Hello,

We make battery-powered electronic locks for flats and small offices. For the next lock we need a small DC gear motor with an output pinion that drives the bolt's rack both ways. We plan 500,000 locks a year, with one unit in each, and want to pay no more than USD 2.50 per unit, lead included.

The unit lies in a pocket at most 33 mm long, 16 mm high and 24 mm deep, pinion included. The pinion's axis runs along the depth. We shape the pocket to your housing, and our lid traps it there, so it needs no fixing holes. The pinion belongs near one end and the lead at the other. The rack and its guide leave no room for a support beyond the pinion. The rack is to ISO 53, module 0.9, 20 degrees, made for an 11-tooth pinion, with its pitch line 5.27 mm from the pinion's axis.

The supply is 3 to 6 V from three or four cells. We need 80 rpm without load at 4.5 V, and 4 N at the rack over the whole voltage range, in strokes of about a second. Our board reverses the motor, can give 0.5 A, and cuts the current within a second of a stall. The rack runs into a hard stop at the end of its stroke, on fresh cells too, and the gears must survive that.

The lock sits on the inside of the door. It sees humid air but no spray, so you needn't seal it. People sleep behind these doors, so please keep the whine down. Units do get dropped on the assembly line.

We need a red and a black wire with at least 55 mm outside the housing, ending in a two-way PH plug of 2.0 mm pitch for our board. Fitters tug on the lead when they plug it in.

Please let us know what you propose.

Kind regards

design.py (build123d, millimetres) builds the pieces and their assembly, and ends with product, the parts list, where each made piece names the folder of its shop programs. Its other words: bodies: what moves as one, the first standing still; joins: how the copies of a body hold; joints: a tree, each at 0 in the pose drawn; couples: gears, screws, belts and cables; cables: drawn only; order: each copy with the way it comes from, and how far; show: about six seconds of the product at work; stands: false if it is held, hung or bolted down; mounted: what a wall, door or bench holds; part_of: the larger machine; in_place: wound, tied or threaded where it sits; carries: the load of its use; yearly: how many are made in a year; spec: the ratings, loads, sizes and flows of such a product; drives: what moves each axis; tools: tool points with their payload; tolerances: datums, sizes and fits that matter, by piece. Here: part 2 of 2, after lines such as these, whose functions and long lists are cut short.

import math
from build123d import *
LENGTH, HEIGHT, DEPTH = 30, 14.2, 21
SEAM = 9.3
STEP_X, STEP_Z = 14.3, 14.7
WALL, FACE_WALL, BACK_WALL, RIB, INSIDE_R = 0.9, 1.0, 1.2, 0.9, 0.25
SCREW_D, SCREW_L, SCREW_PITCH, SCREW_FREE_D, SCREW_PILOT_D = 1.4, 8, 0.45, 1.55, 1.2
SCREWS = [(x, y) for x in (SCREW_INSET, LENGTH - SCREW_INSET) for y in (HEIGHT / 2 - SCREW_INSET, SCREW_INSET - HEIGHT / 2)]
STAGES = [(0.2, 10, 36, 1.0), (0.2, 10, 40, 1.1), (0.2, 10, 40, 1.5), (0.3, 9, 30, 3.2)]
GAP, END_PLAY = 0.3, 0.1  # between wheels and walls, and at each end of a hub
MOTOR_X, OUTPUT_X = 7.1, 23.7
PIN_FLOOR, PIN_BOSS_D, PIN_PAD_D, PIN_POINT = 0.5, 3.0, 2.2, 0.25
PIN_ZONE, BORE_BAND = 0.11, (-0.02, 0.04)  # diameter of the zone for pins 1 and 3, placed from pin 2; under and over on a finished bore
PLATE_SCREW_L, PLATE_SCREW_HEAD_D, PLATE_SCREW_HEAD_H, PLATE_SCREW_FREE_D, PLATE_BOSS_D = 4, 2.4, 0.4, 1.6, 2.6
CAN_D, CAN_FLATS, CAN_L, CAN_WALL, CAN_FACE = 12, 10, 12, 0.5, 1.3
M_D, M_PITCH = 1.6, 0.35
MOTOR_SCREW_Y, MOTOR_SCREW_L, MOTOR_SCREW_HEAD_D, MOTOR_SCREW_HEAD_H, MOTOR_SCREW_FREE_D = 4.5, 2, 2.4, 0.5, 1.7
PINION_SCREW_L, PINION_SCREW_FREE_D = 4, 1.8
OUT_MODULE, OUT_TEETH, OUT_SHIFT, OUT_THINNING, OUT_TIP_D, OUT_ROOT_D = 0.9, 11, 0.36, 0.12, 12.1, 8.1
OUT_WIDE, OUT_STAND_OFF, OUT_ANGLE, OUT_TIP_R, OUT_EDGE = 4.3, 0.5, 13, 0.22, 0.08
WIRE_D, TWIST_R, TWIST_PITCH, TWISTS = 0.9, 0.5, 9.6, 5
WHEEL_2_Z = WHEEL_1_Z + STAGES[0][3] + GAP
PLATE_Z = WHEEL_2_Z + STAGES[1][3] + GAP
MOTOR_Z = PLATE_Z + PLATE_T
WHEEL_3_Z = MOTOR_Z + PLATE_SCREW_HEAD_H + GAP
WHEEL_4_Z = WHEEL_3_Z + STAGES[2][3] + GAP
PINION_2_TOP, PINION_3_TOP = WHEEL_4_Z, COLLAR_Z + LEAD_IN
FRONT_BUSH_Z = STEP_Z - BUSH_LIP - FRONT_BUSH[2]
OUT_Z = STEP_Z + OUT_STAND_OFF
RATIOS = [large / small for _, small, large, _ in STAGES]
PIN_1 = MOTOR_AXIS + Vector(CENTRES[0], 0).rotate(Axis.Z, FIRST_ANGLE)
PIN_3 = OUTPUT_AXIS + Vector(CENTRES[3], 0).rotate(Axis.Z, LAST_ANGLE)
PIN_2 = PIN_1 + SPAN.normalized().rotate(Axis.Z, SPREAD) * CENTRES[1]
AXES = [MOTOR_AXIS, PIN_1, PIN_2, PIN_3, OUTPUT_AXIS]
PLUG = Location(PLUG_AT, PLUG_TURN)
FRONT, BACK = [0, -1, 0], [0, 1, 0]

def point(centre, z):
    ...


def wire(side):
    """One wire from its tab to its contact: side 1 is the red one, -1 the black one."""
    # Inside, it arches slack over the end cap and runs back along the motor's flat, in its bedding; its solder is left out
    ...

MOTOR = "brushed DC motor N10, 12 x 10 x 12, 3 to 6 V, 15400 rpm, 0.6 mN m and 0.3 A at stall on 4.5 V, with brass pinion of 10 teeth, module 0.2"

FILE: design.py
CONNECTOR = "crimp plug PH 2.0, two ways with contacts, 2 A"
GEAR_STEEL = "alloy steel 42CrMo4"  # moulded from powder, where a maker with a powder press would press and sinter
CASE_STEEL = "case-hardening steel 16MnCr5"  # moulded likewise; for the last mesh, which takes the blow at the rack's stop
PHOSPHATED = "#85827a steel"
PIN_ENDS = "one end knurled, the other pointed, 60 HRC, sold by length"
STATOR = ["Motor can-1", "Motor end cap-1", "Motor magnet-1", "Motor magnet-2", "Motor brush-1", "Motor brush-2", "Motor bush-1", "Motor bush-2"]
ROTOR = ["Motor armature-1", "Motor winding-1", "Motor pinion-1"]
JOINTS = ["rotor", "first cluster", "second cluster", "third cluster", "output"]
MESHES = [["Motor pinion-1", "First wheel-1"], ["First pinion-1", "Second cluster-1"], ["Second cluster-1", "Third cluster-1"], ["Third cluster-1", "Output shaft-1"]]


def shank(diameter, pitch, length):
    return [{"male": True, "d": diameter, "pitch": pitch, "from": [0, 0, 0], "to": [0, 0, -length]}]


def on_axis(centre, z):
    """A point on the axis of a hole, in the coordinates of a shell."""
    return [*tuple(centre)[:2], z]


SEAM_FACE = [LENGTH - WALL / 2, 0, SEAM]

product = {
    "name": "Door-lock gear motor with pinion",
    "yearly": 500000,
    "part_of": "electronic door lock",
    "stands": False,
    "mounted": ["Body-1"],  # the lock is taken to trap both shells in a pocket
    "pieces": {
        "Body": {"folder": "body", "material": "PA6-GF30", "finish": "#26262b plastic"},
        "Cover": {"folder": "cover", "material": "PA6-GF30", "finish": "#26262b plastic"},
        "Middle plate": {"folder": "middle_plate", "material": "brass C260", "finish": "nickel"},
        "First wheel": {"folder": "first_wheel", "material": "acetal (POM)", "finish": "white plastic"},
        "First pinion": {"folder": "first_pinion", "material": GEAR_STEEL, "finish": PHOSPHATED},
        "Second cluster": {"folder": "second_cluster", "material": GEAR_STEEL, "finish": PHOSPHATED},
        "Third cluster": {"folder": "third_cluster", "material": CASE_STEEL, "finish": PHOSPHATED},
        "Output shaft": {"folder": "output_shaft", "material": CASE_STEEL, "finish": PHOSPHATED},
        "Output pinion": {"folder": "output_pinion", "material": GEAR_STEEL, "finish": PHOSPHATED},
        "Short pin": {"bought": f"hardened pin 1 x 4.4, {PIN_ENDS}", "material": "bearing steel 100Cr6", "finish": "steel", "grams": 0.03},
        "Long pin": {"bought": f"hardened pin 1 x 10, {PIN_ENDS}", "material": "bearing steel 100Cr6", "finish": "steel", "grams": 0.06},
        "Thick pin": {"bought": f"hardened pin 1.2 x 13, {PIN_ENDS}", "material": "bearing steel 100Cr6", "finish": "steel", "grams": 0.11},
        "Front bush": {"bought": "miniature oil-filled sintered bronze bush 4 x 6 x 3", "material": "sintered bronze", "finish": "bronze", "grams": 0.31},
        "Rear bush": {"bought": "miniature oil-filled sintered bronze bush 2 x 4 x 3", "material": "sintered bronze", "finish": "bronze", "grams": 0.19},
        "Grease": {"bought": "synthetic gear grease, PAO with lithium soap and rust inhibitor, NLGI 1, safe on plastics", "material": "grease", "finish": "white",
                   "grams": 0.002},  # of the bead that is drawn; a dose is 0.05
        "Lead bedding": {"bought": "UV-curing wire-tacking adhesive, for PVC on steel", "material": "acrylic", "finish": "clear", "grams": 0.01},
        "Plate screw": {"bought": "precision thread-forming screw for plastics 1.4 x 4, cross recess PH000, flat head 2.4", "material": "steel", "finish": "zinc steel", "grams": 0.05,
                        "threads": shank(SCREW_D, -SCREW_PITCH, PLATE_SCREW_L)},
        "Case screw": {"bought": "precision thread-forming screw for plastics 1.4 x 8, cross recess PH000, head 2", "material": "steel", "finish": "zinc steel", "grams": 0.09,
                       "threads": shank(SCREW_D, -SCREW_PITCH, SCREW_L)},
        "Motor screw": {"bought": "precision screw M1.6 x 2, cross recess PH00, head 2.4, with locking patch", "material": "steel", "finish": "zinc steel", "grams": 0.04,
                        "threads": shank(M_D, M_PITCH, MOTOR_SCREW_L)},
        "Pinion screw": {"bought": "wafer-head screw M1.6 x 4, cross recess PH0, with locking patch", "material": "steel", "finish": "zinc steel", "grams": 0.1,
                         "threads": shank(M_D, M_PITCH, PINION_SCREW_L)},
        "Motor can": {"bought": MOTOR, "material": "steel", "finish": "zinc steel", "grams": 1.5,
                      "threads": [{"male": False, "d": M_D, "pitch": M_PITCH, "from": [0, y, 0], "to": [0, y, CAN_FACE]} for y in (MOTOR_SCREW_Y, -MOTOR_SCREW_Y)]},
        "Motor end cap": {"bought": MOTOR, "material": "PA6", "finish": "black plastic", "grams": 0.15},
        "Motor magnet": {"bought": MOTOR, "material": "ferrite", "finish": "dark grey", "grams": 0.38},
        "Motor brush": {"bought": MOTOR, "material": "phosphor bronze", "finish": "bronze", "grams": 0.01},
        "Motor bush": {"bought": MOTOR, "material": "sintered bronze", "finish": "bronze", "grams": 0.05},
        "Motor armature": {"bought": MOTOR, "material": "steel", "finish": "steel", "grams": 0.7},
        "Motor winding": {"bought": MOTOR, "material": "copper", "finish": "copper", "grams": 0.27},
        "Motor pinion": {"bought": MOTOR, "material": "brass", "finish": "brass", "grams": 0.05},
        "Plug housing": {"bought": CONNECTOR, "material": "PA6", "finish": "white plastic", "grams": 0.08},
        "Plug contact": {"bought": CONNECTOR, "material": "phosphor bronze", "finish": "tin", "grams": 0.03},
    },
    # Each shell is measured from its seam and the seat of pin 2, and clocked by a screw hole
    "tolerances": {
        "Body": {"datums": [SEAM_FACE, on_axis(PIN_2, BACK_WALL), on_axis(SCREWS[0], WHEEL_3_Z)],
                 "features": [{"at": on_axis(pin, PIN_FLOOR + GAP), "position": PIN_ZONE} for pin in (PIN_1, PIN_3)]},
        "Cover": {"datums": [SEAM_FACE, on_axis(PIN_2, PINION_2_TOP + FACE_WALL), on_axis(SCREWS[0], STEP_Z + FACE_WALL)],
                  "features": [{"at": on_axis(PIN_3, PINION_3_TOP + FACE_WALL), "position": PIN_ZONE}]},
        "First pinion": {"features": [{"at": [0, 0, WHEEL_2_Z], "size": list(BORE_BAND)}]},
        "Second cluster": {"features": [{"at": [0, 0, MOTOR_Z], "size": list(BORE_BAND)}]},
        "Third cluster": {"features": [{"at": [0, 0, WHEEL_4_Z], "size": list(BORE_BAND)}]},
    },
    "bodies": {
        "case": ["Body-1"],
        "rotor": ROTOR,
        "first cluster": ["First wheel-1", "First pinion-1"],
        "second cluster": ["Second cluster-1", "Grease-1"],
        "third cluster": ["Third cluster-1", "Grease-2"],
        "output": ["Output shaft-1", "Output pinion-1", "Pinion screw-1"],
    },
    "joins": [
        ["Short pin-1", "Body-1", "press"], ["Long pin-1", "Body-1", "press"], ["Thick pin-1", "Body-1", "press"],
        ["Rear bush-1", "Body-1", "press"], ["Front bush-1", "Cover-1", "press"],
        ["First wheel-1", "First pinion-1", "press"], ["Output pinion-1", "Output shaft-1", "press"],
        ["Lead bedding-1", "Motor can-1", "glue"],
    ],
    "joints": [{"name": name, "type": "hinge", "on": "case", "moves": name, "at": point(axis, z), "axis": FRONT}
               for name, axis, z in zip(JOINTS, AXES, (MOTOR_Z, WHEEL_2_Z, PLATE_Z, WHEEL_4_Z, FRONT_BUSH_Z))],
    "couples": [{"follows": JOINTS[k], "drive": JOINTS[k + 1], "ratio": -RATIOS[k], "between": MESHES[k]} for k in reversed(range(len(STAGES)))],
    # At 4.5 V: 15400 rpm / 192 = 80 rpm free; 0.6 mN m at stall x 192 x 0.9 a greased mesh = 75 mN m, or 13 N at the rack after friction
    # Rated, for strokes of a second: 28 mN m at 50 rpm and 0.14 A, which is the payload's 19.4 and the friction of rack and bushes
    "drives": [{"joint": "output", "by": ["Motor can-1", "Motor armature-1"], "rated": 0.028, "peak": 0.075, "speed": 480, "brake": False}],
    "tools": [{"on": "Output pinion-1", "at": point((OUTPUT_X + OUT_MODULE * OUT_TEETH / 2, 0), OUT_Z + OUT_WIDE / 2), "payload_kg": 0.4}],
    # One rail: 3 to 6 V from the H-bridge on the lock's board, 0.04 A free and 0.4 A at a 6 V stall, through the 2 A plug.
    # Motor: red 28 AWG wire to the upper tab, black to the lower. The lock's board reverses it and cuts it at a stall;
    # the unit has no brake, encoder, sensor, fuse or board of its own.
    "cables": [{"d": WIRE_D, "finish": "#d8281e plastic", "through": wire(1)}, {"d": WIRE_D, "finish": "black plastic", "through": wire(-1)}],
    "order": [
        {"put": ["Body-1"]},
        {"put": ["Short pin-1", "Long pin-1", "Thick pin-1", "Rear bush-1"], "from": FRONT, "travel": 15},
        {"group": "first cluster", "steps": [{"put": ["First pinion-1"]}, {"put": ["First wheel-1"], "from": BACK, "travel": 5}]},
        # Each pin and its pad get a drop of grease before their gear; each gear is turned a little as it slides into mesh
        {"put": ["@first cluster"], "from": FRONT, "travel": 15},
        {"put": ["Second cluster-1"], "from": FRONT, "travel": 15},
        # 0.05 g on the teeth of stages 1 and 2
        {"put": ["Grease-1"], "in_place": "poured"},
        {"group": "motor", "steps": [
            {"put": [*STATOR, *ROTOR]},
            {"put": ["Middle plate-1"], "from": BACK, "travel": 8},
            {"put": ["Motor screw-1", "Motor screw-2"], "from": BACK, "travel": 8},
            # The plugged lead is soldered to the tabs, laid on the flat in a jig and bedded there
            {"put": ["Plug housing-1", "Plug contact-1", "Plug contact-2"], "from": list(PLUG.z_axis.direction), "travel": 10},
            {"put": ["Lead bedding-1"], "in_place": "poured"}]},
        # The lead comes down into the open notch, with its plug outside; the motor is jogged, so that its pinion rolls into mesh
        {"put": ["@motor"], "from": FRONT, "travel": 15},
        {"put": ["Plate screw-1", "Plate screw-2"], "from": FRONT, "travel": 15},
        {"put": ["Third cluster-1"], "from": FRONT, "travel": 18},
        {"put": ["Output shaft-1"], "from": FRONT, "travel": 20},
        # 0.05 g on the teeth of stages 3 and 4
        {"put": ["Grease-2"], "in_place": "poured"},
        {"group": "cover", "steps": [{"put": ["Cover-1"]}, {"put": ["Front bush-1"], "from": BACK, "travel": 12}]},
        {"put": ["@cover"], "from": FRONT, "travel": 18},
        {"put": [f"Case screw-{k}" for k in range(1, 5)], "from": FRONT, "travel": 18},
        # Pressed on with about 600 N, while the shaft's foot stands on an anvil through the back wall
        {"put": ["Output pinion-1"], "from": FRONT, "travel": 10},
        {"put": ["Pinion screw-1"], "from": FRONT, "travel": 10},
    ],
    "carries": [{"on": ["Output pinion-1"], "newtons": 20, "way": [1, 0, 0]}],  # the rack's push at a stall
    "show": [{"move": {"output": 540}, "seconds": 2.5, "steady": True}, {"move": {"output": 540}, "seconds": 0.5},
             {"move": {"output": 0}, "seconds": 2.5, "steady": True}],
    "spec": {
        "grams": 14,
        "volts": 4.5,
        "loads": [{"joint": "output", "newton_metres": 0.35}],  # the rack runs into its stop on 6 V; the stall after that is 0.1
    },
}
